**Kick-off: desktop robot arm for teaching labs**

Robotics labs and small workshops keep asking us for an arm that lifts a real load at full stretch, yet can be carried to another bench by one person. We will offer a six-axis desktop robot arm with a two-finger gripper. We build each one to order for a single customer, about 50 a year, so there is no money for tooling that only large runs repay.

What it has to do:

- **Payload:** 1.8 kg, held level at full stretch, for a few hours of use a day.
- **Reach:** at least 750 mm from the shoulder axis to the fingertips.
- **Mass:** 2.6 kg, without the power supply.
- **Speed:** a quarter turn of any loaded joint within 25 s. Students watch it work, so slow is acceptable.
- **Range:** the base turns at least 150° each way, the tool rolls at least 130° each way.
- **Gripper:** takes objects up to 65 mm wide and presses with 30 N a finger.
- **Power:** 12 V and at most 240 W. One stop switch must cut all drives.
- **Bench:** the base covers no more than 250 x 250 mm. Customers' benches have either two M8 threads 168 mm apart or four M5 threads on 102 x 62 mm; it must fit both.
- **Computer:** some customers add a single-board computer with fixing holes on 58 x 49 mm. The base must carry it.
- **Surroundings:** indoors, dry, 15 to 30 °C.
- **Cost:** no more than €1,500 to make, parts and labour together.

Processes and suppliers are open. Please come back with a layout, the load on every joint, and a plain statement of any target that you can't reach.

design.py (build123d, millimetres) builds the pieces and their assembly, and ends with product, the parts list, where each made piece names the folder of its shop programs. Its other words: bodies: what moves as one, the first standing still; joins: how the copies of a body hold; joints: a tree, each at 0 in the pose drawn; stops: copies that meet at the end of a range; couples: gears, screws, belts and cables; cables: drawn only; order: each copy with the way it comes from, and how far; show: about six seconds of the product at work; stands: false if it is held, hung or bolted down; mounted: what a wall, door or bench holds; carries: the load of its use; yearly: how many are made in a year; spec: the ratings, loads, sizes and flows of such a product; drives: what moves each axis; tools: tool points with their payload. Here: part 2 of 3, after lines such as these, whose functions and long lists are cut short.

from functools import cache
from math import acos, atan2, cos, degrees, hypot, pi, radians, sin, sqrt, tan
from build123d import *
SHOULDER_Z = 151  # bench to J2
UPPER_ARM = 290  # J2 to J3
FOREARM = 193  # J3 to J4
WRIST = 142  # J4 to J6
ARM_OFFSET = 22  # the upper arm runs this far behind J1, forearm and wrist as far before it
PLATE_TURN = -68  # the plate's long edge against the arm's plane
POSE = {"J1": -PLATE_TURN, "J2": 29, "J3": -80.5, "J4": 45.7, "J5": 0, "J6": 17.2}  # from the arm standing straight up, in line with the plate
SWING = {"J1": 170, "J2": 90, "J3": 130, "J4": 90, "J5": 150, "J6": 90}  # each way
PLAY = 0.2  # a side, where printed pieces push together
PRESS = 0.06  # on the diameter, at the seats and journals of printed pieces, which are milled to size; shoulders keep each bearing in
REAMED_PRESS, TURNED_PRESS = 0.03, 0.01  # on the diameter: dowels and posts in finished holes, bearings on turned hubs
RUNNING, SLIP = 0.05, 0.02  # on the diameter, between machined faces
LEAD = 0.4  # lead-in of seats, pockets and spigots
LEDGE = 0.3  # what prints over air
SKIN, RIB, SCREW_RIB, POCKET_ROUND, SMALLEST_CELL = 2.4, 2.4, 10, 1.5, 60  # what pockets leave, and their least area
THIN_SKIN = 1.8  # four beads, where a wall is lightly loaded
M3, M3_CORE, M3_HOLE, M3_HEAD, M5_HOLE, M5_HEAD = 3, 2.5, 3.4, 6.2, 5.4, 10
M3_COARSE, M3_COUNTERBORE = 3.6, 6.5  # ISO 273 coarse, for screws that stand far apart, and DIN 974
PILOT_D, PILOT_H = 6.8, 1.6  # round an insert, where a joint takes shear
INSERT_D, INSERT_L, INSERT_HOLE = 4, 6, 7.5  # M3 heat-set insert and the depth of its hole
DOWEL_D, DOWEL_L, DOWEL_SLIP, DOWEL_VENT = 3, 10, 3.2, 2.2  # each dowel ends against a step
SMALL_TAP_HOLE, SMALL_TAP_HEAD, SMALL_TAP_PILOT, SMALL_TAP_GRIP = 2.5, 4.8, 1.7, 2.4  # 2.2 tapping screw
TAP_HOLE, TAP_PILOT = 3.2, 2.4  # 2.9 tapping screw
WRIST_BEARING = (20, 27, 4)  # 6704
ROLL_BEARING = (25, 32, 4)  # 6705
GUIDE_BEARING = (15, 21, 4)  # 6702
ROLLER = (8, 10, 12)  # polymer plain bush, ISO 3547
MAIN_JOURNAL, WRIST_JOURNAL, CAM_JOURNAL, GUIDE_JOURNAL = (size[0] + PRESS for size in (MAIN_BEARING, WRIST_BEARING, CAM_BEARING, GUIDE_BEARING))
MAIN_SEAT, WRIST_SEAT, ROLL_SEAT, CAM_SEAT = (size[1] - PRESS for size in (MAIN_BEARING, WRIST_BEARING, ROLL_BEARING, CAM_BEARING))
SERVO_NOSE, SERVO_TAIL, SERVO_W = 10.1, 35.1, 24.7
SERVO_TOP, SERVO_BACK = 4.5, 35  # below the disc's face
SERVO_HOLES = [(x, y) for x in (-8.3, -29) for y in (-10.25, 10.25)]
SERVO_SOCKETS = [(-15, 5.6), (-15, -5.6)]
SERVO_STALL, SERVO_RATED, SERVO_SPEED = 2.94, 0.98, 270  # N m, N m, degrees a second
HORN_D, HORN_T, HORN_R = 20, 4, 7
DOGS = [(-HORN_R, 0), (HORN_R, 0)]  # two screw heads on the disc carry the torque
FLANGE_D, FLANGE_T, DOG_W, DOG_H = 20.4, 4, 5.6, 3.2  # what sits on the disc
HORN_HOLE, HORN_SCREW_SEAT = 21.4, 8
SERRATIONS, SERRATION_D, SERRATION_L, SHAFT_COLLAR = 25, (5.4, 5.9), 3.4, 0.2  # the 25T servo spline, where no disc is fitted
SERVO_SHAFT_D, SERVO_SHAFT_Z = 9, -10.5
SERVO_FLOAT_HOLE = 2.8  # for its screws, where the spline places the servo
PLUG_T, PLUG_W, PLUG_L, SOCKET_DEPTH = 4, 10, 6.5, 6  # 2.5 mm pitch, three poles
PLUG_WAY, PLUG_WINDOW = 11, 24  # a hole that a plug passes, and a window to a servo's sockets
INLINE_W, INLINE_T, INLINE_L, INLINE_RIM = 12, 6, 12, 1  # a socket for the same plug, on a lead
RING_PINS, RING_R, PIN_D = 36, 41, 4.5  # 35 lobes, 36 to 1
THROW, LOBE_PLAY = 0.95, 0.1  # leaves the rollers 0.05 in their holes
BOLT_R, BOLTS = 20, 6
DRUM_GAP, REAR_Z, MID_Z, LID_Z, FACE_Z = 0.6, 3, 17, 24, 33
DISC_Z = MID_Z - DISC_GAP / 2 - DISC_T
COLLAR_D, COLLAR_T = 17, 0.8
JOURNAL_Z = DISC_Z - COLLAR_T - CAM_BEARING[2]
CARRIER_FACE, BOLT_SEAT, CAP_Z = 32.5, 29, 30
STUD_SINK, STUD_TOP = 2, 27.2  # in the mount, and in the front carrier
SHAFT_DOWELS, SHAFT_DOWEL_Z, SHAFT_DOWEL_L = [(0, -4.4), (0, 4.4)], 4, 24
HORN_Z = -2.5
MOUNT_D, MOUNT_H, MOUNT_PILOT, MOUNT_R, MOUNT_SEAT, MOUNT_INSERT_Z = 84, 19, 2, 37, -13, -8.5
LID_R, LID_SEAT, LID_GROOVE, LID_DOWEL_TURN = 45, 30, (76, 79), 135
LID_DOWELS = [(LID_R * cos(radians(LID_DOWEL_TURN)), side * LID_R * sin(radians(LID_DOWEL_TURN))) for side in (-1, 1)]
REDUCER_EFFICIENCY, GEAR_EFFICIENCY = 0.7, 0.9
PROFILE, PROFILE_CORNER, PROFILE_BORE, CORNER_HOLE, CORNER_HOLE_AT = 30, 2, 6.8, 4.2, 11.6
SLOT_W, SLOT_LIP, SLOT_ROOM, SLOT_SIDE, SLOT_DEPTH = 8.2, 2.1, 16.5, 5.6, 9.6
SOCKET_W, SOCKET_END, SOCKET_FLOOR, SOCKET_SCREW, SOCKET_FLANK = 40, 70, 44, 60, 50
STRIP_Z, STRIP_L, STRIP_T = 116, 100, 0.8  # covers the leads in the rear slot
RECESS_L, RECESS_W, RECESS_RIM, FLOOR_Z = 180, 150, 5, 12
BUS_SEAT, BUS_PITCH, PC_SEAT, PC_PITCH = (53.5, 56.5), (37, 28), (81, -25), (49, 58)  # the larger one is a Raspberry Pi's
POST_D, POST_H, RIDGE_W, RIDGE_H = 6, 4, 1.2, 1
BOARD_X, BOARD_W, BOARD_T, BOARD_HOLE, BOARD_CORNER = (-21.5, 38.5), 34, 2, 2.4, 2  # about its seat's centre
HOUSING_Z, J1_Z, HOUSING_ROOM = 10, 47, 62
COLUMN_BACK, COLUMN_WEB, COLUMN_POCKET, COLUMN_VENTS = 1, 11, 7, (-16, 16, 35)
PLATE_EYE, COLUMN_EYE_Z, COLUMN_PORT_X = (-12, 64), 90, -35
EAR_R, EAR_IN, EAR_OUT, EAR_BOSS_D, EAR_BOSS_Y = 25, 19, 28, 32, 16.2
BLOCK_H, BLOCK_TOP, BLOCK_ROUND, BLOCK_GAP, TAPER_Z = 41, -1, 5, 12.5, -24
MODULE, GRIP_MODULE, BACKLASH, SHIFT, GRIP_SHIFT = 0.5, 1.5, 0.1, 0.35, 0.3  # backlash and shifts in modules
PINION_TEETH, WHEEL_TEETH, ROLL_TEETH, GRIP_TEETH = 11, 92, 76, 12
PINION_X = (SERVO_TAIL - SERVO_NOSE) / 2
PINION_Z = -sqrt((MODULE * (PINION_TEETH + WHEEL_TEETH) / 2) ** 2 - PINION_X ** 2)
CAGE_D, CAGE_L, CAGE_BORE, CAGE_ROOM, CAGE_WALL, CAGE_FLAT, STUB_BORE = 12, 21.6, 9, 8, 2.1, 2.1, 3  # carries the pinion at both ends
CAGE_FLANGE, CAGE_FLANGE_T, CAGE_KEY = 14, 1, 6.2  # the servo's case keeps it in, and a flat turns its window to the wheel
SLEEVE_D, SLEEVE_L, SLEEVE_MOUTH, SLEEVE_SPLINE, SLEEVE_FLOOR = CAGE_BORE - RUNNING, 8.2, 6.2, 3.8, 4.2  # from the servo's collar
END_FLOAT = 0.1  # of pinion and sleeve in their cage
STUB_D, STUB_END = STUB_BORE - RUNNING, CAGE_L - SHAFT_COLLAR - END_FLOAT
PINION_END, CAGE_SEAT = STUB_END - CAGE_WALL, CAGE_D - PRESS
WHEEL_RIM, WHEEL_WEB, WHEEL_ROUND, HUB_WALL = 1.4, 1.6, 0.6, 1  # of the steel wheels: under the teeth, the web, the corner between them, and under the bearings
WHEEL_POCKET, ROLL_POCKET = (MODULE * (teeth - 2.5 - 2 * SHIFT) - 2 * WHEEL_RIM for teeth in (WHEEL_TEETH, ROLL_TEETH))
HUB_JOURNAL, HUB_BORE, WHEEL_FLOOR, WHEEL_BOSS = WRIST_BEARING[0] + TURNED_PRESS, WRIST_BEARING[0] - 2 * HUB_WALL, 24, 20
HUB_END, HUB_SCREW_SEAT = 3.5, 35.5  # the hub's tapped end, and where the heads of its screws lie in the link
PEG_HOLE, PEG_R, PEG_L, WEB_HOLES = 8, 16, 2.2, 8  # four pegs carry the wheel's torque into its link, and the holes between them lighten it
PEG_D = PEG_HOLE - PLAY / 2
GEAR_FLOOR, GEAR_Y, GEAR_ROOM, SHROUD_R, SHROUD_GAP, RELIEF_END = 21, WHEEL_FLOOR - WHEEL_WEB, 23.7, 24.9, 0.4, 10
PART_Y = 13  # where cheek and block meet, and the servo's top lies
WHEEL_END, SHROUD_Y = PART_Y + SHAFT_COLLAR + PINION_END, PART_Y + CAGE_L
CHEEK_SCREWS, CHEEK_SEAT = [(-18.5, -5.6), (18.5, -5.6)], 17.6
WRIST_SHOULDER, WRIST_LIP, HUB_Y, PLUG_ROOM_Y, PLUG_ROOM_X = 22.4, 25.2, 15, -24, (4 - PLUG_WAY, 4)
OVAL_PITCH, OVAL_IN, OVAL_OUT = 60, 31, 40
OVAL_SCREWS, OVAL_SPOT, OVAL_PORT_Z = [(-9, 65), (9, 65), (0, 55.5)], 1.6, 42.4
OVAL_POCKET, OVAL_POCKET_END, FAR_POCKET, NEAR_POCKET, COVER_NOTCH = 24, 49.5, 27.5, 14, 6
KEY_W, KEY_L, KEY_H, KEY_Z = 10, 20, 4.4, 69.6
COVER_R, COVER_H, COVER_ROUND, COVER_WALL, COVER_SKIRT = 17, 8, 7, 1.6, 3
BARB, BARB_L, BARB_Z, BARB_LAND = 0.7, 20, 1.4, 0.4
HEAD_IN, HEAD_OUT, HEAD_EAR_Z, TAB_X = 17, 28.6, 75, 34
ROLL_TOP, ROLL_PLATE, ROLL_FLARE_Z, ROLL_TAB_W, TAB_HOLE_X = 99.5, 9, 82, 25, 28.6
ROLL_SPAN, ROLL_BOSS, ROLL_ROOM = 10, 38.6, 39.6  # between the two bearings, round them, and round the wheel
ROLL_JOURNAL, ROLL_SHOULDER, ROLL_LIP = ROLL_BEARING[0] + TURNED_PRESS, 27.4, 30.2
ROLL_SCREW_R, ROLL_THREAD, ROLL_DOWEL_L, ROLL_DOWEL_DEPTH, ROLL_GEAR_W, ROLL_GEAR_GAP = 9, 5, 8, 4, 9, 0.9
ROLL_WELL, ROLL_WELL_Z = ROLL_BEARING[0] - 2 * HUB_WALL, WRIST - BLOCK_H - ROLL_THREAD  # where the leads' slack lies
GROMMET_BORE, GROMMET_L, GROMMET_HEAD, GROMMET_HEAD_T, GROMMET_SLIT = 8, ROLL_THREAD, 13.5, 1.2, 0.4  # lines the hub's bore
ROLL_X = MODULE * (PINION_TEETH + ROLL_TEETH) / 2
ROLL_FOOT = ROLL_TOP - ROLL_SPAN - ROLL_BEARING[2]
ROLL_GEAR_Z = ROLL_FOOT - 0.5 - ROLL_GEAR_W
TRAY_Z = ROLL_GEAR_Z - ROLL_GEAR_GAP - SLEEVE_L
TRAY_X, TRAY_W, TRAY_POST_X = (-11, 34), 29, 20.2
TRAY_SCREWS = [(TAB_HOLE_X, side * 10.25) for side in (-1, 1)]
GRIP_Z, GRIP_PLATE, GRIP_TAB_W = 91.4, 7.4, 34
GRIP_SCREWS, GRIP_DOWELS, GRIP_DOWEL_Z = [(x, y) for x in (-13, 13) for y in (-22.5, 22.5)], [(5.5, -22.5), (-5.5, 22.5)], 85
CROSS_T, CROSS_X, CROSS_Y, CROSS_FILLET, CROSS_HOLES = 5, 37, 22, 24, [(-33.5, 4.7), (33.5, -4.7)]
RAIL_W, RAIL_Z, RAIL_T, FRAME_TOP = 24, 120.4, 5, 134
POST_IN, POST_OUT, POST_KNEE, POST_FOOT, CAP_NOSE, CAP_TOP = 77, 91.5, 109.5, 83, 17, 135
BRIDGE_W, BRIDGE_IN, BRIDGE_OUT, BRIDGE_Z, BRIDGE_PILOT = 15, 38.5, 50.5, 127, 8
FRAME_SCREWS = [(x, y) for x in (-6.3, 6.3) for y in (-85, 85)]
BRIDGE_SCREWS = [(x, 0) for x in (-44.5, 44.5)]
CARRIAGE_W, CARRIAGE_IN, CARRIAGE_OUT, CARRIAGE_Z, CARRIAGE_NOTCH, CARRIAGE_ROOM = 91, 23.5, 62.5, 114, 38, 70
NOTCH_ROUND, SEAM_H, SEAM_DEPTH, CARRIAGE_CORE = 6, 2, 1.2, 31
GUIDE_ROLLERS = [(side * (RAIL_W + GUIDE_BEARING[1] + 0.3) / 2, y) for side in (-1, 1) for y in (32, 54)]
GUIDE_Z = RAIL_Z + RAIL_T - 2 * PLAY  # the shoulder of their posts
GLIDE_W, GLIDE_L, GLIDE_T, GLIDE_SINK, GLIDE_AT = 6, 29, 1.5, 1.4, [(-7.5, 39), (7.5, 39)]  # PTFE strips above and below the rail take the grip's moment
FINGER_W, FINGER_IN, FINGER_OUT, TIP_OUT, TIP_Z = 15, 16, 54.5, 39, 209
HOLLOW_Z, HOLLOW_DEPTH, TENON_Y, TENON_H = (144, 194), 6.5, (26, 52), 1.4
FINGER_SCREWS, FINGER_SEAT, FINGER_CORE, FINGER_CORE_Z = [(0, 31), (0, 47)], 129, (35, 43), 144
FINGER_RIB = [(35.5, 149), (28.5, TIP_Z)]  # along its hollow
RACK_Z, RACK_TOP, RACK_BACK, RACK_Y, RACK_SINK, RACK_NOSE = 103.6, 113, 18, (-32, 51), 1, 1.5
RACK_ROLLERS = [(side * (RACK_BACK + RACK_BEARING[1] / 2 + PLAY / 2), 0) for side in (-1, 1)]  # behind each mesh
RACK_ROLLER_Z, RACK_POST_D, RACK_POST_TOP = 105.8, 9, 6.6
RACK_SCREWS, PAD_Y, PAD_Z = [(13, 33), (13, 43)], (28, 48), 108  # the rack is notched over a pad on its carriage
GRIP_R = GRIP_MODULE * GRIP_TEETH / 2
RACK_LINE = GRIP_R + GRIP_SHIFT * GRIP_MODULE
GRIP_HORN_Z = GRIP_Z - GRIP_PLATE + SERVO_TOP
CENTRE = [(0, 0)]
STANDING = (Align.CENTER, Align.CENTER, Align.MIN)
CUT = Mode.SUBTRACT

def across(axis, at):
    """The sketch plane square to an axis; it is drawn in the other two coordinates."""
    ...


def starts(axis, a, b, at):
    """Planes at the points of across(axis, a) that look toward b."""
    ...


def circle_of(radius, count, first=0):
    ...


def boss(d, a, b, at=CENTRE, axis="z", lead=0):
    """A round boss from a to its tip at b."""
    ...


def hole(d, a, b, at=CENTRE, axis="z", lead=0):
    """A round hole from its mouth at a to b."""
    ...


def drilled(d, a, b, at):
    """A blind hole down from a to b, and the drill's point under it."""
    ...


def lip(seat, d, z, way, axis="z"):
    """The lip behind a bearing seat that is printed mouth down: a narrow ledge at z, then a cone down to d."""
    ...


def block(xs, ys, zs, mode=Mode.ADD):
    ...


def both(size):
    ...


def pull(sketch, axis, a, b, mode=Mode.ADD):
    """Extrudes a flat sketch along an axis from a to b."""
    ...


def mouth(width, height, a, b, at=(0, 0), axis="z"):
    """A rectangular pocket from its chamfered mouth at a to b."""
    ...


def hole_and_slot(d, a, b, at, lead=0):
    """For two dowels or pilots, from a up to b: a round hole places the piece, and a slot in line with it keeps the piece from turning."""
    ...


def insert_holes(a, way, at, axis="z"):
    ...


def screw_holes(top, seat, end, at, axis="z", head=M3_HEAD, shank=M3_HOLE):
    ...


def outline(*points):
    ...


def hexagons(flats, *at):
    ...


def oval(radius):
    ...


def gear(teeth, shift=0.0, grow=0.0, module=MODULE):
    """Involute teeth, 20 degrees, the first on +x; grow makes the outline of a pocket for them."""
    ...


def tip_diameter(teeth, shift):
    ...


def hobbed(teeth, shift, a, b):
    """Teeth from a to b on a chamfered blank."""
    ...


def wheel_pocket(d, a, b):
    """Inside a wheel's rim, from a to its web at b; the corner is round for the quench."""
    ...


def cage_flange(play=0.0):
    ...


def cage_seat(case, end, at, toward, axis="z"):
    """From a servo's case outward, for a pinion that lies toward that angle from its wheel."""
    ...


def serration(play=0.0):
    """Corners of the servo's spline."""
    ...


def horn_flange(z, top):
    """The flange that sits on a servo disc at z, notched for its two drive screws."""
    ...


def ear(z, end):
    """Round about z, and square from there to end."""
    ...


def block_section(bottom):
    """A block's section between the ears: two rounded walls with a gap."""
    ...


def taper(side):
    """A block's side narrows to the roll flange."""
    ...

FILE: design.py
def cheek_servo_holes():
    """Three of the servo's four; the other lies under the bearing."""
    return [(x, y) for x, y in SERVO_HOLES if hypot(PINION_X + x, PINION_Z - y) > EAR_BOSS_D / 2]


def make_gear_cheek():
    """The far ear: it carries the servo, and closes round pinion and wheel."""
    pinion = [(PINION_X, PINION_Z)]
    with BuildPart() as cheek:
        pull(block_section(-BLOCK_H), "y", PART_Y, EAR_IN)
        pull(ear(0, -BLOCK_H), "y", EAR_IN, EAR_OUT)
        taper(1)
        boss(EAR_BOSS_D, EAR_IN, EAR_BOSS_Y, axis="y", lead=1.5)
        boss(2 * SHROUD_R, EAR_IN + 1, SHROUD_Y, axis="y")
        boss(CAGE_D + 2 * SKIN, EAR_IN + 1, SHROUD_Y, pinion, "y")
        hole(2 * GEAR_ROOM, SHROUD_Y, GEAR_FLOOR, axis="y")
        cage_seat(PART_Y, SHROUD_Y, pinion[0], degrees(atan2(PINION_Z, PINION_X)), "y")
        hole(WRIST_SEAT, GEAR_FLOOR, GEAR_FLOOR - WRIST_BEARING[2], axis="y", lead=LEAD)
        hole(WRIST_LIP, GEAR_FLOOR, PART_Y, axis="y")
        screw_holes(SHROUD_Y, PART_Y + SMALL_TAP_GRIP, PART_Y, [(PINION_X + x, PINION_Z - y) for x, y in cheek_servo_holes()], "y", SMALL_TAP_HEAD + LEAD, SERVO_FLOAT_HOLE)
        screw_holes(SHROUD_Y, CHEEK_SEAT, PART_Y, CHEEK_SCREWS, "y")
        hole(PILOT_D + PLAY, PART_Y, PART_Y + PILOT_H + PLAY, CHEEK_SCREWS, "y")
    return cheek.part


def make_wrist_pinion():
    """Case-hardened steel, like its wheel. Its teeth run on into the sleeve as a spline, and its stub runs in the cage's end."""
    with BuildPart() as pinion:
        hobbed(PINION_TEETH, SHIFT, SLEEVE_FLOOR, PINION_END)
        boss(STUB_D, PINION_END, STUB_END, lead=LEAD)
    return pinion.part


def make_spline_sleeve():
    """The pinion's inner journal: broached for the 25T servo spline at one end, and for the pinion's teeth at the other."""
    with BuildPart() as sleeve:
        boss(SLEEVE_D, 0, SLEEVE_L)
        chamfer(sleeve.edges().filter_by(GeomType.CIRCLE), LEAD)
        pull(outline(*serration()), "z", 0, SLEEVE_SPLINE, CUT)
        hole(SERRATION_D[0], 0, SLEEVE_FLOOR, lead=(SLEEVE_MOUTH - SERRATION_D[0]) / 2)
        pull(gear(PINION_TEETH, SHIFT, SLIP), "z", SLEEVE_FLOOR, SLEEVE_L, CUT)
    return sleeve.part


def make_pinion_cage():
    """Bronze; z = 0 on the servo's case. It takes the teeth's force off the servo, and is open toward the wheel on -x."""
    with BuildPart() as cage:
        boss(CAGE_D, 0, CAGE_L, lead=LEAD)
        pull(cage_flange(), "z", 0, CAGE_FLANGE_T)
        hole(CAGE_BORE, 0, SHAFT_COLLAR + SLEEVE_L + END_FLOAT, lead=LEAD)
        hole(CAGE_ROOM, 0, CAGE_L - CAGE_WALL)
        hole(STUB_BORE, 0, CAGE_L)
        block((-CAGE_D, -CAGE_FLAT), both(CAGE_D + 1), (SLEEVE_L, CAGE_L), CUT)
    return cage.part


def make_wrist_wheel():
    """Wheel and far hub, in steel: a thin rim with case-hardened teeth, on a hub that is hollow behind its face."""
    with BuildPart() as wheel:
        hobbed(WHEEL_TEETH, -SHIFT, GEAR_Y, WHEEL_END)
        boss(WRIST_SHOULDER, GEAR_FLOOR, GEAR_Y)
        boss(HUB_JOURNAL, GEAR_Y, HUB_Y, lead=LEAD)
        wheel_pocket(WHEEL_POCKET, WHEEL_END, WHEEL_FLOOR)
        hole(HUB_BORE, WHEEL_FLOOR, HUB_Y + HUB_END)
        hole(PEG_HOLE, WHEEL_FLOOR, GEAR_Y, circle_of(PEG_R, WEB_HOLES))
        hole(M3, HUB_Y, HUB_Y + HUB_END, circle_of(HORN_R, 4))  # tapped
        hole(M3_HOLE, HUB_Y, HUB_Y + HUB_END, lead=LEAD)
    return wheel.part


def oval_link(pocket_start):
    """Drawn flat: y along the link, z out from the fork's middle."""
    groove = OVAL_OUT - COVER_SKIRT - PLAY
    pull(oval(EAR_R), "z", OVAL_IN, OVAL_OUT)
    boss(2 * EAR_R - 1, OVAL_IN, HEAD_OUT, [(0, OVAL_PITCH)])
    with BuildSketch(across("z", HEAD_OUT)) as key:
        with Locations((0, KEY_Z)):
            Rectangle(KEY_W, KEY_L)
    extrude(key.sketch, amount=-KEY_H)
    chamfer(edges().group_by(Axis.Z)[0], LEAD)
    with BuildSketch() as grooves:  # for the two halves of the cover's skirt
        add(oval(COVER_R + PLAY / 2))
        add(oval(COVER_R - COVER_WALL - BARB - PLAY), mode=CUT)
        Rectangle(COVER_NOTCH - 2 * PLAY, 4 * OVAL_PITCH, mode=CUT)
    pull(grooves.sketch, "z", OVAL_OUT, groove, CUT)
    with BuildSketch() as pocket:  # under the cover
        with Locations((0, (pocket_start + OVAL_POCKET_END) / 2)):
            RectangleRounded(OVAL_POCKET, OVAL_POCKET_END - pocket_start, 4)
    pull(pocket.sketch, "z", OVAL_OUT, OVAL_IN + SKIN, CUT)
    for side in (-1, 1):  # undercuts for the cover's barbs
        block((side * COVER_R, side * (COVER_R + BARB + PLAY)), ((OVAL_PITCH - BARB_L) / 2 - 1, (OVAL_PITCH + BARB_L) / 2 + 1), (groove, OVAL_OUT - BARB_Z), CUT)
    screw_holes(OVAL_OUT, OVAL_OUT - OVAL_SPOT, HEAD_OUT, OVAL_SCREWS, head=M3_COUNTERBORE)


def make_far_oval_link():
    reach = CAGE_D / 2 + SKIN + SHROUD_GAP
    with BuildPart() as link:
        oval_link(FAR_POCKET)
        with BuildSketch() as relief:  # for the wheel's rim and shroud, and for the pinion's boss at the end of the swing
            Circle(SHROUD_R + SHROUD_GAP)
            Rectangle(2 * (SHROUD_R + SHROUD_GAP), 2 * RELIEF_END)
            with Locations((PINION_Z, PINION_X / 2)):
                RectangleRounded(2 * reach, PINION_X + 2 * reach, reach - 1)
            Circle(WHEEL_POCKET / 2 - SHROUD_GAP, mode=CUT)
        pull(relief.sketch, "z", OVAL_IN, SHROUD_Y + SHROUD_GAP, CUT)
        with BuildSketch() as cross:  # the screws draw the wheel onto it
            Circle(WHEEL_BOSS / 2)
            with PolarLocations(0, 2, angular_range=180):
                SlotCenterToCenter(2 * PEG_R, PEG_HOLE + LEAD)
        pull(cross.sketch, "z", OVAL_IN, WHEEL_FLOOR)
        boss(PEG_D, WHEEL_FLOOR, WHEEL_FLOOR - PEG_L, circle_of(PEG_R, 4), lead=LEAD)
        screw_holes(OVAL_OUT, HUB_SCREW_SEAT, WHEEL_FLOOR, circle_of(HORN_R, 4), head=M3_COUNTERBORE)
    return link.part


def make_near_oval_link():
    tip = EAR_OUT - WRIST_BEARING[2] - 0.6
    with BuildPart() as link:
        oval_link(NEAR_POCKET)
        boss(WRIST_SHOULDER, OVAL_IN, EAR_OUT)  # hollow journal
        boss(WRIST_JOURNAL, EAR_OUT, tip, lead=LEAD)
        hole(PLUG_WAY, OVAL_OUT, tip, lead=1.5)  # the leads come out through it
        hole(PLUG_WAY, OVAL_IN + SKIN, HEAD_OUT, [(0, OVAL_PORT_Z)], lead=LEAD)  # and go back in under the head
    return link.part


def make_oval_cover():
    """Drawn flat like its link, with z = 0 on the link's face."""
    with BuildPart() as cover:
        pull(oval(COVER_R), "z", -COVER_SKIRT, COVER_H)
        fillet(cover.edges().group_by(Axis.Z)[-1], COVER_ROUND)
        with BuildPart(mode=CUT) as room:
            pull(oval(COVER_R - COVER_WALL), "z", -COVER_SKIRT, COVER_H - COVER_WALL)
            fillet(room.edges().group_by(Axis.Z)[-1], COVER_ROUND - COVER_WALL)
        block(both(COVER_NOTCH), both(4 * OVAL_PITCH), (-COVER_SKIRT, 0), CUT)  # it stops on the link at both ends
        catch = -BARB_Z - PLAY
        for side in (-1, 1):  # barbs with a lead-in, and room to spring out under the link's lip
            barb = outline((side * COVER_R, -COVER_SKIRT), (side * (COVER_R + BARB), catch - BARB_LAND), (side * (COVER_R + BARB), catch), (side * COVER_R, catch))
            pull(barb, "y", (OVAL_PITCH - BARB_L) / 2, (OVAL_PITCH + BARB_L) / 2)
    return cover.part


def fork_head(top, plate, half_width, tab_w):
    """Two ears and a top plate with a tab at each end; the oval links are keyed and screwed to the ears."""
    for side in (-1, 1):
        pull(ear(HEAD_EAR_Z, top), "y", side * HEAD_IN, side * HEAD_OUT)
    half = [(-TAB_X, tab_w / 2), (-EAR_R, half_width), (EAR_R, half_width), (TAB_X, tab_w / 2)]
    pull(outline(*half, *[(x, -y) for x, y in half[::-1]]), "z", top - plate, top)
    for side in (-1, 1):
        mouth(KEY_W + PLAY, KEY_L + PLAY, side * HEAD_OUT, side * (HEAD_OUT - KEY_H - PLAY), (0, KEY_Z), "y")
        insert_holes(side * HEAD_OUT, -side, OVAL_SCREWS, "y")


def make_roll_housing():
    under = ROLL_TOP - ROLL_PLATE
    with BuildPart() as housing:
        fork_head(ROLL_TOP, ROLL_PLATE, EAR_R, ROLL_TAB_W)
        for side in (-1, 1):  # the sides flare out from the square flange
            with BuildSketch() as flare:
                with BuildLine():
                    TangentArc((side * EAR_R, ROLL_TOP), (side * HEAD_OUT, ROLL_FLARE_Z), tangent=(0, -1))
                    Polyline((side * HEAD_OUT, ROLL_FLARE_Z), (side * HEAD_OUT, ROLL_TOP), (side * EAR_R, ROLL_TOP))
                make_face()
            pull(flare.sketch, "x", -EAR_R, EAR_R, CUT)
        boss(ROLL_BOSS, under, ROLL_FOOT)  # holds the bearings apart
        hole(ROLL_ROOM, ROLL_FOOT, HEAD_EAR_Z - EAR_R)  # the wheel's way up between the ears
        hole(tip_diameter(PINION_TEETH, SHIFT) + 2 * LEAD, ROLL_FOOT, under, [(ROLL_X, 0)])  # clears the pinion
        hole(ROLL_SEAT, ROLL_TOP, ROLL_TOP - ROLL_BEARING[2], lead=LEAD)
        hole(ROLL_SEAT, ROLL_FOOT, ROLL_FOOT + ROLL_BEARING[2], lead=LEAD)
        hole(ROLL_LIP, ROLL_TOP, ROLL_FOOT)
        lip(ROLL_SEAT, ROLL_LIP, ROLL_TOP - ROLL_BEARING[2], -1)
        screw_holes(ROLL_TOP, under + 6, under, TRAY_SCREWS)
        hole(PILOT_D + SLIP, under, under + PILOT_H + PLAY, TRAY_SCREWS, lead=LEAD)
        hole(M3_HOLE + 1, ROLL_TOP, under, [(-x, y) for x, y in TRAY_SCREWS])
    return housing.part


def make_roll_tray():
    """Hangs the roll servo under the housing, and carries its pinion's cage."""
    top, floor, pinion = ROLL_TOP - ROLL_PLATE, TRAY_Z + SMALL_TAP_GRIP, [(ROLL_X, 0)]
    with BuildPart() as tray:
        with BuildSketch(across("z", TRAY_Z)):
            with Locations((sum(TRAY_X) / 2, 0)):
                RectangleRounded(TRAY_X[1] - TRAY_X[0], TRAY_W, 3)
        extrude(amount=top - TRAY_Z)
        block((TRAY_X[0], TRAY_POST_X), both(TRAY_W), (floor, top), CUT)
        boss(CAGE_D + 2 * SKIN, floor, TRAY_Z + SLEEVE_L, pinion)
        boss(PILOT_D, top, top + PILOT_H, TRAY_SCREWS, lead=LEDGE)
        cage_seat(TRAY_Z, top, pinion[0], 0)
        hole(SERVO_FLOAT_HOLE, floor, TRAY_Z, [(ROLL_X + x, y) for x, y in SERVO_HOLES])
        insert_holes(top + PILOT_H, -1, TRAY_SCREWS)
    return tray.part


def make_roll_wheel():
    """Wheel and hollow hub of the roll, in steel with case-hardened teeth; a plug passes its bore. Two dowels carry its torque into the roll block, and four screws the bending."""
    top, web, dowels = WRIST - BLOCK_H, ROLL_GEAR_Z + ROLL_GEAR_W - WHEEL_WEB, circle_of(ROLL_SCREW_R, 2)
    with BuildPart() as wheel:
        hobbed(ROLL_TEETH, -SHIFT, ROLL_GEAR_Z, ROLL_GEAR_Z + ROLL_GEAR_W)
        boss(ROLL_SHOULDER, ROLL_GEAR_Z + ROLL_GEAR_W, ROLL_FOOT)
        boss(ROLL_JOURNAL, ROLL_FOOT, top, lead=LEAD)
        wheel_pocket(ROLL_POCKET, ROLL_GEAR_Z, web)
        hole(ROLL_WELL, web, ROLL_WELL_Z, lead=LEAD)
        hole(PLUG_WAY, top, ROLL_GEAR_Z, lead=LEAD)
        hole(M3, top, ROLL_WELL_Z, circle_of(ROLL_SCREW_R, 4, 45))  # tapped
        hole(DOWEL_D - TURNED_PRESS, top, top - ROLL_DOWEL_DEPTH, dowels)
        drilled(DOWEL_D - 0.2, top, top - ROLL_DOWEL_DEPTH, dowels)
        hole(DOWEL_VENT, top, ROLL_WELL_Z, dowels)
    return wheel.part


# ================================================================ gripper
def make_gripper_mount():
    under = GRIP_Z - GRIP_PLATE
    with BuildPart() as mount:
        fork_head(GRIP_Z, GRIP_PLATE, HEAD_OUT, GRIP_TAB_W)
        hole(HORN_HOLE, GRIP_Z, under)
        hole(HORN_HOLE + 2, GRIP_Z, under + SMALL_TAP_GRIP)
        screw_holes(GRIP_Z, under + SMALL_TAP_GRIP, under, [(-x, y) for x, y in SERVO_HOLES], head=SMALL_TAP_HEAD, shank=SMALL_TAP_HOLE)
        insert_holes(GRIP_Z, -1, GRIP_SCREWS)
        hole(DOWEL_D - REAMED_PRESS, GRIP_Z, GRIP_DOWEL_Z, GRIP_DOWELS)
        hole(M3_HOLE, -HEAD_OUT, -HEAD_IN, [(0, under - 1)], "y")
    return mount.part


def make_gripper_base():
    top = GRIP_Z + CROSS_T
    with BuildPart() as base:
        with BuildSketch(across("z", GRIP_Z)) as cross:
            Rectangle(2 * CROSS_X, 2 * CROSS_Y)
            Rectangle(RAIL_W, 2 * POST_FOOT)
            fillet([v for v in cross.vertices() if abs(abs(v.X) - RAIL_W / 2) + abs(abs(v.Y) - CROSS_Y) < 0.01], CROSS_FILLET)
            Rectangle(2 * BRIDGE_IN, BRIDGE_W)
        extrude(amount=CROSS_T)
        for side in (-1, 1):
            end = (POST_FOOT, GRIP_Z), (POST_OUT, POST_KNEE), (POST_OUT, RAIL_Z), (POST_IN, RAIL_Z), (POST_IN, POST_KNEE), (POST_IN - 5.5, top), (POST_IN - 5.5, GRIP_Z)
            pull(outline(*[(side * y, z) for y, z in end]), "x", *both(RAIL_W))
            leg = (BRIDGE_IN, GRIP_Z), (BRIDGE_OUT - 5, GRIP_Z), (BRIDGE_OUT, GRIP_Z + 6), (BRIDGE_OUT, RAIL_Z), (BRIDGE_IN, RAIL_Z)
            pull(outline(*[(side * x, z) for x, z in leg]), "y", *both(BRIDGE_W))
        boss(BRIDGE_PILOT, RAIL_Z, RAIL_Z + 1, BRIDGE_SCREWS, lead=LEAD)  # pilots for the rail
        insert_holes(RAIL_Z + 1, -1, BRIDGE_SCREWS)
        boss(RACK_POST_D, top, RACK_ROLLER_Z, RACK_ROLLERS, lead=(RACK_POST_D - RACK_POST_TOP) / 2)  # for the rollers that keep the racks in mesh
        insert_holes(RACK_ROLLER_Z, -1, RACK_ROLLERS)
        hole(M3, top, GRIP_Z, CROSS_HOLES)
        insert_holes(RAIL_Z, -1, FRAME_SCREWS)
        hole(HORN_HOLE + 2, top, GRIP_Z)
        hole(M3_HOLE, top, GRIP_Z, GRIP_SCREWS)
        hole_and_slot(DOWEL_SLIP, GRIP_Z, GRIP_DOWEL_Z + DOWEL_L + PLAY, GRIP_DOWELS, LEAD)
    return base.part

def make_gripper_rail():
    with BuildPart() as rail:
        block(both(RAIL_W), both(2 * POST_OUT), (RAIL_Z, RAIL_Z + RAIL_T))
        for side in (-1, 1):
            cap = (RAIL_W / 2, POST_OUT), (RAIL_W / 2, POST_IN + 6), (CAP_NOSE / 2, POST_IN), (-CAP_NOSE / 2, POST_IN), (-RAIL_W / 2, POST_IN + 6), (-RAIL_W / 2, POST_OUT)
            pull(outline(*[(x, side * y) for x, y in cap]), "z", RAIL_Z, CAP_TOP)
        block(both(2 * BRIDGE_OUT), both(BRIDGE_W), (RAIL_Z, FRAME_TOP - 0.4))
        for side in (-1, 1):  # the rollers pass under the bridge
            block((side * RAIL_W / 2, side * BRIDGE_IN), both(BRIDGE_W), (RAIL_Z, BRIDGE_Z), CUT)
        screw_holes(CAP_TOP, RAIL_Z + 6, RAIL_Z, FRAME_SCREWS, shank=M3_COARSE)
        screw_holes(FRAME_TOP, RAIL_Z + 7, RAIL_Z, BRIDGE_SCREWS, shank=M3_COARSE)
        hole_and_slot(BRIDGE_PILOT + PLAY, RAIL_Z, RAIL_Z + 1, BRIDGE_SCREWS)
    return rail.part


def carriage_plan(notch_floor):
    half = [(CARRIAGE_W / 2, CARRIAGE_IN), (CARRIAGE_W / 2, CARRIAGE_OUT), (CARRIAGE_NOTCH / 2, CARRIAGE_OUT), (notch_floor / 2, FINGER_OUT)]
    with BuildSketch() as plan:
        add(outline(*half, *[(-x, y) for x, y in half[::-1]]))
        fillet(plan.vertices().group_by(Axis.Y)[-1].sort_by(Axis.X)[1:3], NOTCH_ROUND)
    return plan.sketch


def glide_seats(z, way):
    for x, y in GLIDE_AT:
        with Locations((x, y)):
            block(both(GLIDE_W - PRESS), both(GLIDE_L - PRESS), (z, z + way * GLIDE_SINK), CUT)


def make_carriage_top():
    under, roof = RAIL_Z - PLAY, RAIL_Z + RAIL_T + PLAY
    with BuildPart() as top:
        pull(carriage_plan(CAP_NOSE + 1), "z", under, FRAME_TOP)
        block(both(CARRIAGE_ROOM), (CARRIAGE_IN, CARRIAGE_OUT), (under, roof), CUT)
        glide_seats(roof, 1)
        for side in (-1, 1):  # an open seam along each side
            block((side * (CARRIAGE_W / 2 - SEAM_DEPTH), side * CARRIAGE_W / 2), (CARRIAGE_IN, CARRIAGE_OUT - SKIN), (under, under + SEAM_H), CUT)
        for side in (-1, 1):  # its feet are cored
            block((side * (CARRIAGE_ROOM / 2 + SKIN), side * (CARRIAGE_W / 2 - SKIN)), (CARRIAGE_IN + SKIN, CARRIAGE_OUT - SKIN), (under, FRAME_TOP - SKIN), CUT)
        boss(COLLAR_D - 0.4, roof, GUIDE_Z, GUIDE_ROLLERS)
        boss(GUIDE_JOURNAL, roof, under - 1, GUIDE_ROLLERS, lead=LEAD)
        insert_holes(under - 1, 1, GUIDE_ROLLERS)
        hole(M3_HOLE, FRAME_TOP, under, GUIDE_ROLLERS)
        block(both(FINGER_W + 2 * PLAY), (TENON_Y[0] - PLAY, TENON_Y[1] + PLAY), (FRAME_TOP - TENON_H - PLAY, FRAME_TOP), CUT)
        screw_holes(roof, FINGER_SEAT, FRAME_TOP, FINGER_SCREWS)
    return top.part


def make_carriage_bottom():
    top, tip = RAIL_Z - PLAY, RACK_LINE - GRIP_MODULE
    with BuildPart() as bottom:
        pull(carriage_plan(RAIL_W + 1), "z", CARRIAGE_Z, top)
        glide_seats(top, -1)
        hole(GUIDE_BEARING[0] + PLAY, top, top - 1, GUIDE_ROLLERS, lead=LEAD)
        screw_holes(CARRIAGE_Z, CARRIAGE_Z + 2.6, top, GUIDE_ROLLERS)
        for side in (-1, 1):  # its ends are cored from below
            block((side * CARRIAGE_CORE, side * (CARRIAGE_W / 2 - SKIN)), (CARRIAGE_IN + SKIN, CARRIAGE_OUT - SKIN), (CARRIAGE_Z, top - SKIN), CUT)
        block((tip - PLAY, RACK_BACK + PLAY / 2), (CARRIAGE_IN, CARRIAGE_OUT), (CARRIAGE_Z, CARRIAGE_Z + RACK_SINK), CUT)  # seat of its rack
        block((tip, RACK_BACK), PAD_Y, (PAD_Z, CARRIAGE_Z + RACK_SINK))
        hole(TAP_PILOT, PAD_Z, top - SKIN, RACK_SCREWS)
    return bottom.part


def make_rack():
    """A roller backs it at the mesh, and its free end passes clear under the other carriage."""
    pitch, slope = pi * GRIP_MODULE, tan(radians(20))
    tip, root, seat = RACK_LINE - GRIP_MODULE, RACK_LINE + 1.25 * GRIP_MODULE, CARRIAGE_Z + RACK_SINK
    half = lambda x: pitch / 4 + BACKLASH * GRIP_MODULE / 2 - (x - RACK_LINE) * slope  # of a gap; one lies at y = 0
    with BuildPart() as rack:
        block((tip, RACK_BACK), RACK_Y, (RACK_Z, seat))
        chamfer(rack.edges().filter_by(Axis.Y).group_by(Axis.X)[-1].sort_by(Axis.Z)[0], 2 * LEAD)
        block((tip, RACK_BACK), (RACK_Y[0], CARRIAGE_IN), (RACK_TOP, seat), CUT)
        chamfer(rack.edges().filter_by(Axis.X).group_by(Axis.Y)[0].sort_by(Axis.Z)[-1], RACK_NOSE)
        gap = outline((tip, -half(tip)), (root, -half(root)), (root, half(root)), (tip, half(tip)))
        with BuildSketch(across("z", RACK_Z)):
            with Locations(*[(0, k * pitch) for k in range(-6, 5)]):
                add(gap)
        extrude(amount=seat - RACK_Z, mode=CUT)
        block((tip, RACK_BACK), (PAD_Y[0] - PLAY / 2, PAD_Y[1] + PLAY / 2), (PAD_Z, seat), CUT)
        hole(TAP_HOLE, RACK_Z, PAD_Z, RACK_SCREWS)
    return rack.part


def make_gripper_pinion():
    teeth, top = RACK_Z - GRIP_HORN_Z, CARRIAGE_Z - 0.5 - GRIP_HORN_Z
    neck = 2 * GRIP_R - 3 * GRIP_MODULE
    with BuildPart() as pinion:
        horn_flange(0, FLANGE_T + 1)
        with Locations((0, 0, FLANGE_T + 1)):
            Cone(FLANGE_D / 2, neck / 2, 3, align=STANDING)
        boss(neck, FLANGE_T + 1, teeth)
        pull(gear(GRIP_TEETH, GRIP_SHIFT, module=GRIP_MODULE), "z", teeth, top)
        screw_holes(top, HORN_SCREW_SEAT, 0, CENTRE)
    return pinion.part


def make_finger():
    foot = FRAME_TOP - TENON_H
    with BuildPart() as finger:
        with BuildSketch() as side:
            with BuildLine():
                Polyline((FINGER_IN, HOLLOW_Z[0]), (FINGER_IN, FRAME_TOP), (TENON_Y[0], FRAME_TOP), (TENON_Y[0], foot), (TENON_Y[1], foot), (TENON_Y[1], FRAME_TOP),
                         (FINGER_OUT, FRAME_TOP), (TIP_OUT, TIP_Z), (FINGER_IN, TIP_Z), (FINGER_IN, HOLLOW_Z[1]))
                ThreePointArc((FINGER_IN, HOLLOW_Z[1]), (FINGER_IN + HOLLOW_DEPTH, sum(HOLLOW_Z) / 2), (FINGER_IN, HOLLOW_Z[0]))
            make_face()
        pull(side.sketch, "x", *both(FINGER_W))
        hole(INSERT_D, foot, foot + INSERT_HOLE + 1, FINGER_SCREWS)
        with BuildSketch() as hollow:  # above the inserts, with a rib that carries its roof
            offset(side.sketch, -SKIN, kind=Kind.INTERSECTION)
            split(bisect_by=Plane((0, FINGER_CORE_Z, 0), z_dir=(0, 1, 0)))
            add(outline(*[(y - THIN_SKIN / 2, z) for y, z in FINGER_RIB], *[(y + THIN_SKIN / 2, z) for y, z in FINGER_RIB[::-1]]), mode=CUT)
        pull(hollow.sketch, "x", *both(FINGER_W - 2 * THIN_SKIN), CUT)
        block(both(FINGER_W - 2 * THIN_SKIN), FINGER_CORE, (foot, FINGER_CORE_Z), CUT)
        block(both(FINGER_W - 2 * THIN_SKIN), (FINGER_IN + SKIN, TENON_Y[0]), (FRAME_TOP + SKIN, FINGER_CORE_Z), CUT)
    return finger.part


def make_bus_board():
    with BuildPart() as board:
        with BuildSketch():
            with Locations((sum(BOARD_X) / 2, 0)):
                RectangleRounded(BOARD_X[1] - BOARD_X[0], BOARD_W, BOARD_CORNER)
            with GridLocations(*BUS_PITCH, 2, 2):
                Circle(BOARD_HOLE / 2, mode=CUT)
        extrude(amount=BOARD_T)
    return board.part


# ================================================================ bought parts
def make_servo_case():
    with BuildPart() as case:
        with BuildSketch(across("z", -SERVO_BACK)):
            with Locations((-PINION_X, 0)):
                RectangleRounded(SERVO_NOSE + SERVO_TAIL, SERVO_W, 2)
        extrude(amount=SERVO_BACK - SERVO_TOP)
        chamfer(case.edges().group_by(Axis.Z)[0], 0.8)
        hole(SERVO_SHAFT_D + 0.1, -SERVO_TOP, SERVO_SHAFT_Z)
        hole(SMALL_TAP_PILOT, -SERVO_TOP, -SERVO_TOP - 6, SERVO_HOLES)
        for x, y in SERVO_SOCKETS:
            pull(Pos(x, y) * plug_section(PLUG_T - PRESS), "z", -SERVO_BACK, SOCKET_DEPTH - SERVO_BACK, CUT)
    return case.part


def make_servo_disc():
    with BuildPart() as disc:
        boss(HORN_D, -HORN_T, 0, lead=0.3)
        boss(SERVO_SHAFT_D, -HORN_T, SERVO_SHAFT_Z)
        hole(3, 0, -HORN_T, circle_of(HORN_R, 4))
        hole(3, 0, -8)
    return disc.part


def make_servo_shaft():
    """z = 0 on its collar."""
    with BuildPart() as shaft:
        boss(SERVO_SHAFT_D, 0, SERVO_SHAFT_Z + SERVO_TOP - SHAFT_COLLAR)
        pull(outline(*serration(0.04)), "z", 0, SERRATION_L)
        hole(3, SERRATION_L, -5.5)
    return shaft.part


def plug_section(thickness):
    """Keyed by two chamfered corners."""
    x, y = thickness / 2, PLUG_W / 2
    return outline((-x, -y), (x - 1, -y), (x, 1 - y), (x, y - 1), (x - 1, y), (-x, y))


def make_bus_plug():
    with BuildPart() as plug:
        pull(plug_section(PLUG_T), "z", SOCKET_DEPTH - PLUG_L, SOCKET_DEPTH)
    return plug.part


def make_inline_socket():
    """z = 0 under its rim; the plug goes in toward -z."""
    with BuildPart() as socket:
        block(both(INLINE_T), both(INLINE_W), (INLINE_RIM - INLINE_L, 0))
        block(both(INLINE_T + 3 * INLINE_RIM), both(INLINE_W + 3 * INLINE_RIM), (0, INLINE_RIM))
        pull(plug_section(PLUG_T - PRESS), "z", INLINE_RIM, INLINE_RIM - SOCKET_DEPTH, CUT)
    return socket.part


def make_bearing(size, ring=None):
    """A shielded ball bearing, whole or its "inner" or "outer" ring; the shields go with the outer one."""
    bore, outside, width = size
    inner, outer = bore + 0.31 * (outside - bore), outside - 0.31 * (outside - bore)
    with BuildPart() as bearing:
        boss(inner if ring == "inner" else outside, 0, width)
        chamfer(bearing.edges().filter_by(GeomType.CIRCLE), 0.05 if ring == "inner" else 0.2)
        hole(inner + 0.1 if ring == "outer" else bore, 0, width)
        if ring == "inner":
            hole(bore, 0, width, lead=0.2)
            hole(bore, width, 0, lead=0.2)
        else:
            with BuildSketch() as shield:
                Circle(outer / 2)
                Circle(inner / 2, mode=CUT)
            pull(shield.sketch, "z", 0, 0.3, CUT)
            pull(shield.sketch, "z", width, width - 0.3, CUT)
    return bearing.part


def make_roller():
    with BuildPart() as roller:
        boss(ROLLER[1], 0, ROLLER[2], lead=0.5)
        hole(ROLLER[0] + RUNNING, 0, ROLLER[2], lead=0.2)
    return roller.part


def make_grommet():
    """z = 0 under its head; its slit opens to take the leads once their plugs have passed."""
    with BuildPart() as grommet:
        boss(PLUG_WAY + PRESS, 0, GROMMET_L, lead=LEAD)
        boss(GROMMET_HEAD, 0, -GROMMET_HEAD_T)
        hole(GROMMET_BORE, -GROMMET_HEAD_T, GROMMET_L, lead=1)
        block((-GROMMET_HEAD, 0), both(GROMMET_SLIT), (-GROMMET_HEAD_T, GROMMET_L), CUT)
    return grommet.part


def make_glide_strip():
    with BuildPart() as strip:
        block(both(GLIDE_W), both(GLIDE_L), (0, GLIDE_T))
    return strip.part


def make_slot_strip():
    """Cover strip for slot 8: z = 0 on the profile's face, x along it."""
    leg, hook = SLOT_W / 2 - 0.1, -SLOT_LIP
    half = [(leg + 1, STRIP_T), (leg + 1, 0), (leg, 0), (leg, hook), (leg + 0.6, hook), (leg + 0.6, hook - 0.3), (leg, hook - 1.5), (leg - STRIP_T, hook - 1.5), (leg - STRIP_T, 0)]
    with BuildPart() as strip:
        pull(outline(*half, *[(-y, z) for y, z in half[::-1]]), "x", 0, STRIP_L)
    return strip.part


def make_cap_screw(length):  # ISO 4762 M3
    with BuildPart() as screw:
        boss(5.5, 0, 3, lead=0.25)
        boss(3, 0, -length, lead=0.35)
        pull(hexagons(2.5, (0, 0)), "z", 3, 1.4, CUT)
    return screw.part


def pan_screw(d, head, height, length, point):
    with BuildSketch(Plane.XZ) as half:
        with BuildLine():
            Polyline((0.2 * head, height), (0, height), (0, -length), (point[0], -length), (d / 2, point[1] - length), (d / 2, 0), (head / 2, 0), (head / 2, 0.3 * height))
            RadiusArc((head / 2, 0.3 * height), (0.2 * head, height), -0.5 * head)
        make_face()
    revolve(half.sketch, Axis.Z)


def make_button_screw(d, length):  # ISO 7380, M3 and M5
    height = 0.55 * d
    with BuildPart() as screw:
        pan_screw(d, 1.9 * d, height, length, (0.38 * d, 0.12 * d))
        pull(hexagons((d + 1) / 2, (0, 0)), "z", height, 0.4 * height, CUT)
    return screw.part


def make_tapping_screw(d, length):
    height = 0.83 * d
    with BuildPart() as screw:
        pan_screw(d, 1.9 * d, height, length, (0.1 * d, 0.8 * d))
        block(both(0.8 * d), both(0.2 * d), (height / 2, height), CUT)
        block(both(0.2 * d), both(0.8 * d), (height / 2, height), CUT)
    return screw.part


def make_insert(length):
    with BuildPart() as insert:
        boss(INSERT_D, 0, -length)
        hole(3, 0, -length)
    return insert.part


def make_dowel(length):  # ISO 2338
    with BuildPart() as dowel:
        boss(DOWEL_D, 0, length)
        chamfer(dowel.edges().filter_by(GeomType.CIRCLE), 0.3)
    return dowel.part


def make_hammer_nut():  # M5, for slot 8 of profile 30
    with BuildPart() as nut:
        pull(outline((-8, 0), (-8, -2.4), (-6.2, -4.2), (6.2, -4.2), (8, -2.4), (8, 0)), "x", *both(7.8))
        block(both(7.8), both(7.8), (0, 1.6))
        hole(5, 1.6, -4.2)
    return nut.part


# ================================================================ where each copy stands, and the step that puts it there
PLACES, BODIES, JOINS, JOINTS, COUPLES, DRIVES = {}, {"base": []}, [], [], [], []
X, Y, Z = Vector(1, 0, 0), Vector(0, 1, 0), Vector(0, 0, 1)
SIDEWAYS = Rot(-90, 0, 0)  # z along +y
OVER = Rot(0, 180, 0)
WRIST_SERVO = Pos(PINION_X, PART_Y + SERVO_TOP, PINION_Z) * SIDEWAYS
ON_COLLAR = Pos(0, 0, SHAFT_COLLAR - SERVO_TOP)


def point(frame, *p):
    return [round(v, 4) for v in (frame * Pos(*p)).position]


def heading(frame, way=Z):
    return [round(v, 6) for v in (frame * Pos(way)).position - frame.position]


def spots(frame, axis, level, way, at=CENTRE):
    """Places at points of across(axis, level), with their z along that axis (way 1) or against it (-1)."""
    return [frame * plane.location for plane in starts(axis, level, level + way, at)]


def fit(piece, body, places, way=None, travel=45, pressed=None):
    """Adds copies of a piece to a body; gives the step in which they come from way, or from their own +z."""
    places = places if isinstance(places, list) else [places]
    known = PLACES.setdefault(piece, [])
    names = [f"{piece}-{len(known) + k + 1}" for k in range(len(places))]
    known.extend(places)
    BODIES.setdefault(body, []).extend(names)
    JOINS.extend([name, pressed["put"][0], "press"] for name in names if pressed)
    return {"put": names, "from": way or heading(places[0]), "travel": travel}


def together(first, second):
    return {**first, "put": first["put"] + second["put"]}


def aside(name, steps, way, travel=80):
    return [{"group": name, "steps": steps}, {"put": [f"@{name}"], "from": way, "travel": travel}]


def name(step):
    return step["put"][0]


def inserts(host, body, *where):
    return fit("Insert M3x6", body, spots(*where), travel=12, pressed=host)


def bearing(kind, place, inner_body, outer_body, way):
    return together(fit(f"{kind} inner ring", inner_body, place, way), fit(f"{kind} outer ring", outer_body, place, way))


def seat(rings, shaft, bore):
    JOINS.extend([[rings["put"][0], name(shaft), "press"], [rings["put"][1], name(bore), "press"]])


def hinge(joint, on, moves, frame):
    limits = {"range": [round(way * SWING[joint] - POSE[joint], 1) for way in (-1, 1)]} if joint in POSE else {}
    JOINTS.append({"name": joint, "type": "hinge", "on": on, "moves": moves, "at": point(frame, 0, 0, 0), "axis": heading(frame), **limits})


def servo(joint, place, body, output, ratio, efficiency, socket):
    """A servo at place, with the step of its output part; gives the steps of the unit and of its plug."""
    unit = together(fit("Servo case", body, place, heading(place, -Z)), output)
    DRIVES.append({"joint": joint, "by": unit["put"], "rated": round(SERVO_RATED * ratio * efficiency, 2), "peak": round(SERVO_STALL * ratio * efficiency, 2), "speed": round(SERVO_SPEED / ratio, 1)})
    return unit, fit("Bus plug", body, place * Pos(*SERVO_SOCKETS[socket], -SERVO_BACK), heading(place, -Z), 15, unit)


def disc_servo(joint, place, body, shaft, turn, ratio, efficiency):
    """A servo whose disc, turned by turn, carries two drive screws."""
    unit, lead = servo(joint, place, body, fit("Servo disc", shaft, place * Rot(0, 0, turn)), ratio, efficiency, 0)
    return unit, fit("Screw M3x4", shaft, spots(place * Rot(0, 0, turn), "z", 0, 1, DOGS)), lead


def pinion_servo(joint, place, body, toward, turn, wheel_teeth, holder, holes=SERVO_HOLES):
    """A servo that lies toward that angle from its wheel. Pinion and sleeve, turned by turn, go into their cage first: the spline then places the servo, and its screws come last.
    Gives the steps and the pinion's."""
    shaft, collar, back = f"{joint} pinion", place * ON_COLLAR * Rot(0, 0, turn), heading(place, -Z)
    cage = fit("Pinion cage", body, place * Pos(0, 0, -SERVO_TOP) * Rot(0, 0, toward), back, pressed=holder)
    pinion, sleeve = fit("Wrist pinion", shaft, collar), fit("Spline sleeve", shaft, collar, back)
    unit, lead = servo(joint, place, body, fit("Servo shaft", shaft, collar), wheel_teeth / PINION_TEETH, GEAR_EFFICIENCY, 1)
    return [cage, *aside(shaft, [pinion, sleeve], back, 45), unit, servo_screws(place, body, holes), lead], pinion


def servo_screws(place, body, holes=SERVO_HOLES):
    return fit("Tapping screw 2.2x6.5", body, spots(place, "z", SMALL_TAP_GRIP - SERVO_TOP, 1, holes))


def reducer(joint, frame, ring_turn, fixed, moving, mount_piece, drum_piece):
    """A reducer on frame, its ring turned by ring_turn. Gives the steps of its servo mount, those of its stack, and the front carrier's and front bearing's own."""
    up, down, turn = heading(frame), heading(frame, -Z), RING_PINS * ring_turn % 360
    ring, shaft, crank = frame * Rot(0, 0, ring_turn), f"{joint} shaft", frame * Rot(0, 0, turn)
    turned_over = Pos(0, 0, 2 * MID_Z) * OVER  # the front half mirrors the rear one
    bolts, orbit = circle_of(BOLT_R, BOLTS), circle_of(THROW, 2, turn)
    discs = [f"{joint} rear disc", f"{joint} front disc"]

    mount = fit(mount_piece, fixed, frame)
    unit, dogs, lead = disc_servo(joint, frame * Pos(0, 0, HORN_Z), fixed, shaft, turn, RING_PINS, REDUCER_EFFICIENCY)
    mount_steps = [mount, fit("Insert M3x4", fixed, spots(frame, "z", -STUD_SINK, 1, bolts), travel=12, pressed=mount), unit, servo_screws(frame * Pos(0, 0, HORN_Z), fixed), dogs, lead]

    coupler = fit("Shaft coupler", shaft, crank)
    dowels = fit("Dowel 3x24", shaft, spots(crank, "z", SHAFT_DOWEL_Z, 1, SHAFT_DOWELS), pressed=coupler)
    drum = fit(drum_piece, moving, ring)
    rear_main = bearing("Main bearing", frame * Pos(0, 0, REAR_Z), fixed, moving, up)
    rear = fit("Rear carrier", fixed, frame)
    rear_small = bearing("Shaft bearing", frame * Pos(0, 0, JOURNAL_Z), shaft, fixed, up)
    lid_dowels = fit("Dowel 3x10", moving, spots(ring, "z", LID_Z - DOWEL_L / 2, 1, LID_DOWELS), pressed=drum)
    posts = fit("Carrier post", fixed, spots(frame, "z", 0, 1, bolts), pressed=rear)
    drum_steps = [drum, lid_dowels, rear_main, *aside(f"{joint} rear carrier", [rear, rear_small, posts], up, 45)]
    cam_1 = fit("Eccentric", shaft, crank * Pos(0, 0, DISC_Z - COLLAR_T))
    cam_bearing_1 = bearing("Shaft bearing", frame * Pos(*orbit[0], DISC_Z), shaft, discs[0], up)
    disc_1 = fit("Cycloid disc", discs[0], frame * Pos(*orbit[0], DISC_Z))
    rollers = fit("Roller", fixed, spots(frame, "z", MID_Z - ROLLER[2] / 2, 1, bolts))
    disc_2 = fit("Cycloid disc", discs[1], frame * Pos(*orbit[1]) * turned_over * Pos(0, 0, DISC_Z), up)
    cam_bearing_2 = bearing("Shaft bearing", frame * Pos(*orbit[1]) * turned_over * Pos(0, 0, DISC_Z), shaft, discs[1], up)
    cam_2 = fit("Eccentric", shaft, crank * turned_over * Pos(0, 0, DISC_Z - COLLAR_T), up)
    front = fit("Front carrier", fixed, frame)
    front_small = bearing("Shaft bearing", frame * turned_over * Pos(0, 0, JOURNAL_Z), shaft, fixed, down)
    front_main = bearing("Main bearing", frame * Pos(0, 0, LID_Z), fixed, moving, up)
    cap = fit("Shaft cap", shaft, crank)
    for rings, journal, bore in ((rear_main, rear, drum), (rear_small, coupler, rear), (cam_bearing_1, cam_1, disc_1), (cam_bearing_2, cam_2, disc_2), (front_small, cap, front)):
        seat(rings, journal, bore)
    if drum_piece == "Arm drum":
        drum_steps.insert(1, inserts(drum, moving, ring, "z", LID_Z, 1, circle_of(LID_R, 4)))
    stack_steps = [coupler, dowels, *aside(f"{joint} ring", drum_steps, up), cam_1, cam_bearing_1, disc_1, rollers, disc_2, cam_bearing_2, cam_2,
                   *aside(f"{joint} front carrier", [front, front_small, front_main], up), cap,
                   fit("Screw M3x35", fixed, spots(frame, "z", BOLT_SEAT, 1, bolts)), fit("Screw M3x40", shaft, spots(crank, "z", CAP_Z, 1))]

    hinge(joint, fixed, moving, frame if frame.z_axis.direction.Y > -0.5 else frame * OVER)
    hinge(shaft, fixed, shaft, frame if frame.z_axis.direction.Y > -0.5 else frame * OVER)
    COUPLES.append({"follows": shaft, "drive": joint, "ratio": RING_PINS, "between": [name(disc_1), name(drum)]})
    for body, centre, disc in zip(discs, orbit, (disc_1, disc_2)):
        hinge(body, shaft, body, frame * Pos(*centre, MID_Z) if frame.z_axis.direction.Y > -0.5 else frame * Pos(*centre, MID_Z) * OVER)
        COUPLES.append({"follows": body, "drive": shaft, "ratio": -1, "between": [name(disc), name(drum)]})
    return mount_steps, stack_steps, front, front_main


def arm_joint(joint, frame, ring_turn, fixed, moving):
    """Shoulder or elbow: the servo mount is screwed to its housing, the reducer stacked on it and closed by its lid."""
    mount_steps, stack_steps, front, front_main = reducer(joint, frame, ring_turn, fixed, moving, "Servo mount", "Arm drum")
    ring = frame * Rot(0, 0, ring_turn)
    lid = fit("Drum lid", moving, ring)
    seat(front_main, front, lid)
    return [*aside(f"{joint} servo mount", mount_steps, heading(frame)), fit("Screw M3x12", fixed, spots(frame, "z", MOUNT_SEAT, 1, circle_of(MOUNT_R, 6, 30))),
            *stack_steps, lid, fit("Screw M3x12", moving, spots(ring, "z", LID_SEAT, 1, circle_of(LID_R, 4)))]


def slot_fixing(frame, body, z, side, seat_at=SOCKET_W / 2, screw="Button screw M5x12"):
    """A hammer nut in the profile's slot toward side, and the screw that draws it to the socket's wall."""
    place = frame * Plane((0, 0, z), Z, side).location
    return fit("Hammer nut", body, place * Pos(0, 0, PROFILE / 2 - SLOT_LIP), heading(frame, Z if z > SOCKET_END else -Z)), fit(screw, body, place * Pos(0, 0, seat_at))


def meshing(wheel_teeth, wheel_turn, toward):
    """The turn of a pinion that lies toward that angle from a wheel whose first tooth stands at wheel_turn."""
    return toward + 180 + (180 - wheel_teeth * (wheel_turn - toward)) / PINION_TEETH


def fork_joint(joint, frame, fixed, moving, host, head, head_steps):
    """A wrist pitch joint at frame: the gear cheek goes onto the block host, then the oval links onto the head. Gives its steps."""
    link, far, near, shaft = frame * Rot(0, POSE[joint], 0), heading(frame, Y), heading(frame, -Y), f"{joint} pinion"
    flat = {1: link * SIDEWAYS * Rot(0, 0, 180), -1: link * Rot(90, 0, 0)}  # an oval link's own coordinates on each side
    place = frame * WRIST_SERVO
    toward = degrees(atan2(-PINION_Z, PINION_X))
    turn = meshing(WHEEL_TEETH, POSE[joint] - 90, toward)
    cheek = fit("Gear cheek", fixed, frame)
    far_bearing = bearing("Wrist bearing", frame * Pos(0, GEAR_FLOOR - WRIST_BEARING[2], 0) * SIDEWAYS, moving, fixed, far)
    near_bearing = bearing("Wrist bearing", frame * Pos(0, -EAR_OUT, 0) * SIDEWAYS, moving, fixed, near)
    servo_steps, pinion = pinion_servo(joint, place, fixed, toward, turn, WHEEL_TEETH, cheek, cheek_servo_holes())
    steps = [inserts(host, fixed, frame, "y", PART_Y + PILOT_H, 1, CHEEK_SCREWS), near_bearing, *aside(f"{joint} cheek", [cheek, far_bearing, *servo_steps], far),
             fit("Screw M3x10", fixed, spots(frame, "y", CHEEK_SEAT, 1, CHEEK_SCREWS))]
    head_steps[1:1] = [inserts(head, moving, link, "y", side * HEAD_OUT, side, OVAL_SCREWS) for side in (1, -1)]
    far_link, near_link = fit("Far oval link", moving, flat[1]), fit("Near oval link", moving, flat[-1])
    wheel = fit("Wrist wheel", moving, flat[1] * Rot(0, 0, 90), near)
    seat(far_bearing, wheel, cheek)
    seat(near_bearing, near_link, host)
    far_screws, near_screws = (fit("Screw M3x16", moving, spots(flat[side], "z", OVAL_OUT - OVAL_SPOT, 1, OVAL_SCREWS)) for side in (1, -1))
    covers = [fit("Oval cover", moving, flat[side] * Pos(0, 0, OVAL_OUT)) for side in (1, -1)]
    JOINS.extend([name(cover), name(plate), "snap"] for cover, plate in zip(covers, (far_link, near_link)))
    steps += [*aside(f"{joint} far link", [far_link, wheel, fit("Screw M3x20", moving, spots(flat[1], "z", HUB_SCREW_SEAT, 1, circle_of(HORN_R, 4)))], far),
              *aside(f"{joint} head", head_steps, near, 120), far_screws, near_link, near_screws]
    COUPLES.append({"follows": shaft, "drive": joint, "ratio": -WHEEL_TEETH / PINION_TEETH, "between": [name(pinion), name(wheel)]})
    hinge(joint, fixed, moving, frame * SIDEWAYS)
    hinge(shaft, fixed, shaft, place)
    return steps + covers


PLATE = Rot(0, 0, PLATE_TURN)
TURRET = Pos(0, 0, J1_Z)
UPPER = Pos(0, 0, SHOULDER_Z) * Rot(0, POSE["J2"], 0)
FORE = UPPER * Pos(0, 0, UPPER_ARM) * Rot(0, POSE["J3"], 0)
PIVOT_1 = FORE * Pos(0, -ARM_OFFSET, FOREARM)
FORK = PIVOT_1 * Rot(0, POSE["J4"], 0)
PIVOT_2 = FORK * Pos(0, 0, WRIST)
HAND = PIVOT_2 * Rot(0, POSE["J6"], 0)
STACK_Y = COLUMN_BACK + MOUNT_H - MOUNT_PILOT
BASE_STACK = PLATE * TURRET * Rot(0, 0, -90)
SHOULDER_STACK = Plane((0, STACK_Y, SHOULDER_Z), Z, Y).location
ELBOW_STACK = UPPER * Plane((0, -STACK_Y, UPPER_ARM), Z, -Y).location
ROLL_SERVO = FORK * Pos(ROLL_X, 0, TRAY_Z + SERVO_TOP)
GRIP_SERVO = HAND * Pos(0, 0, GRIP_HORN_Z) * Rot(0, 0, 180)
BOARD = PLATE * Pos(*BUS_SEAT, FLOOR_Z + POST_H)
INLINE = Plane((COLUMN_PORT_X, COLUMN_BACK, COLUMN_EYE_Z), Z, Y).location
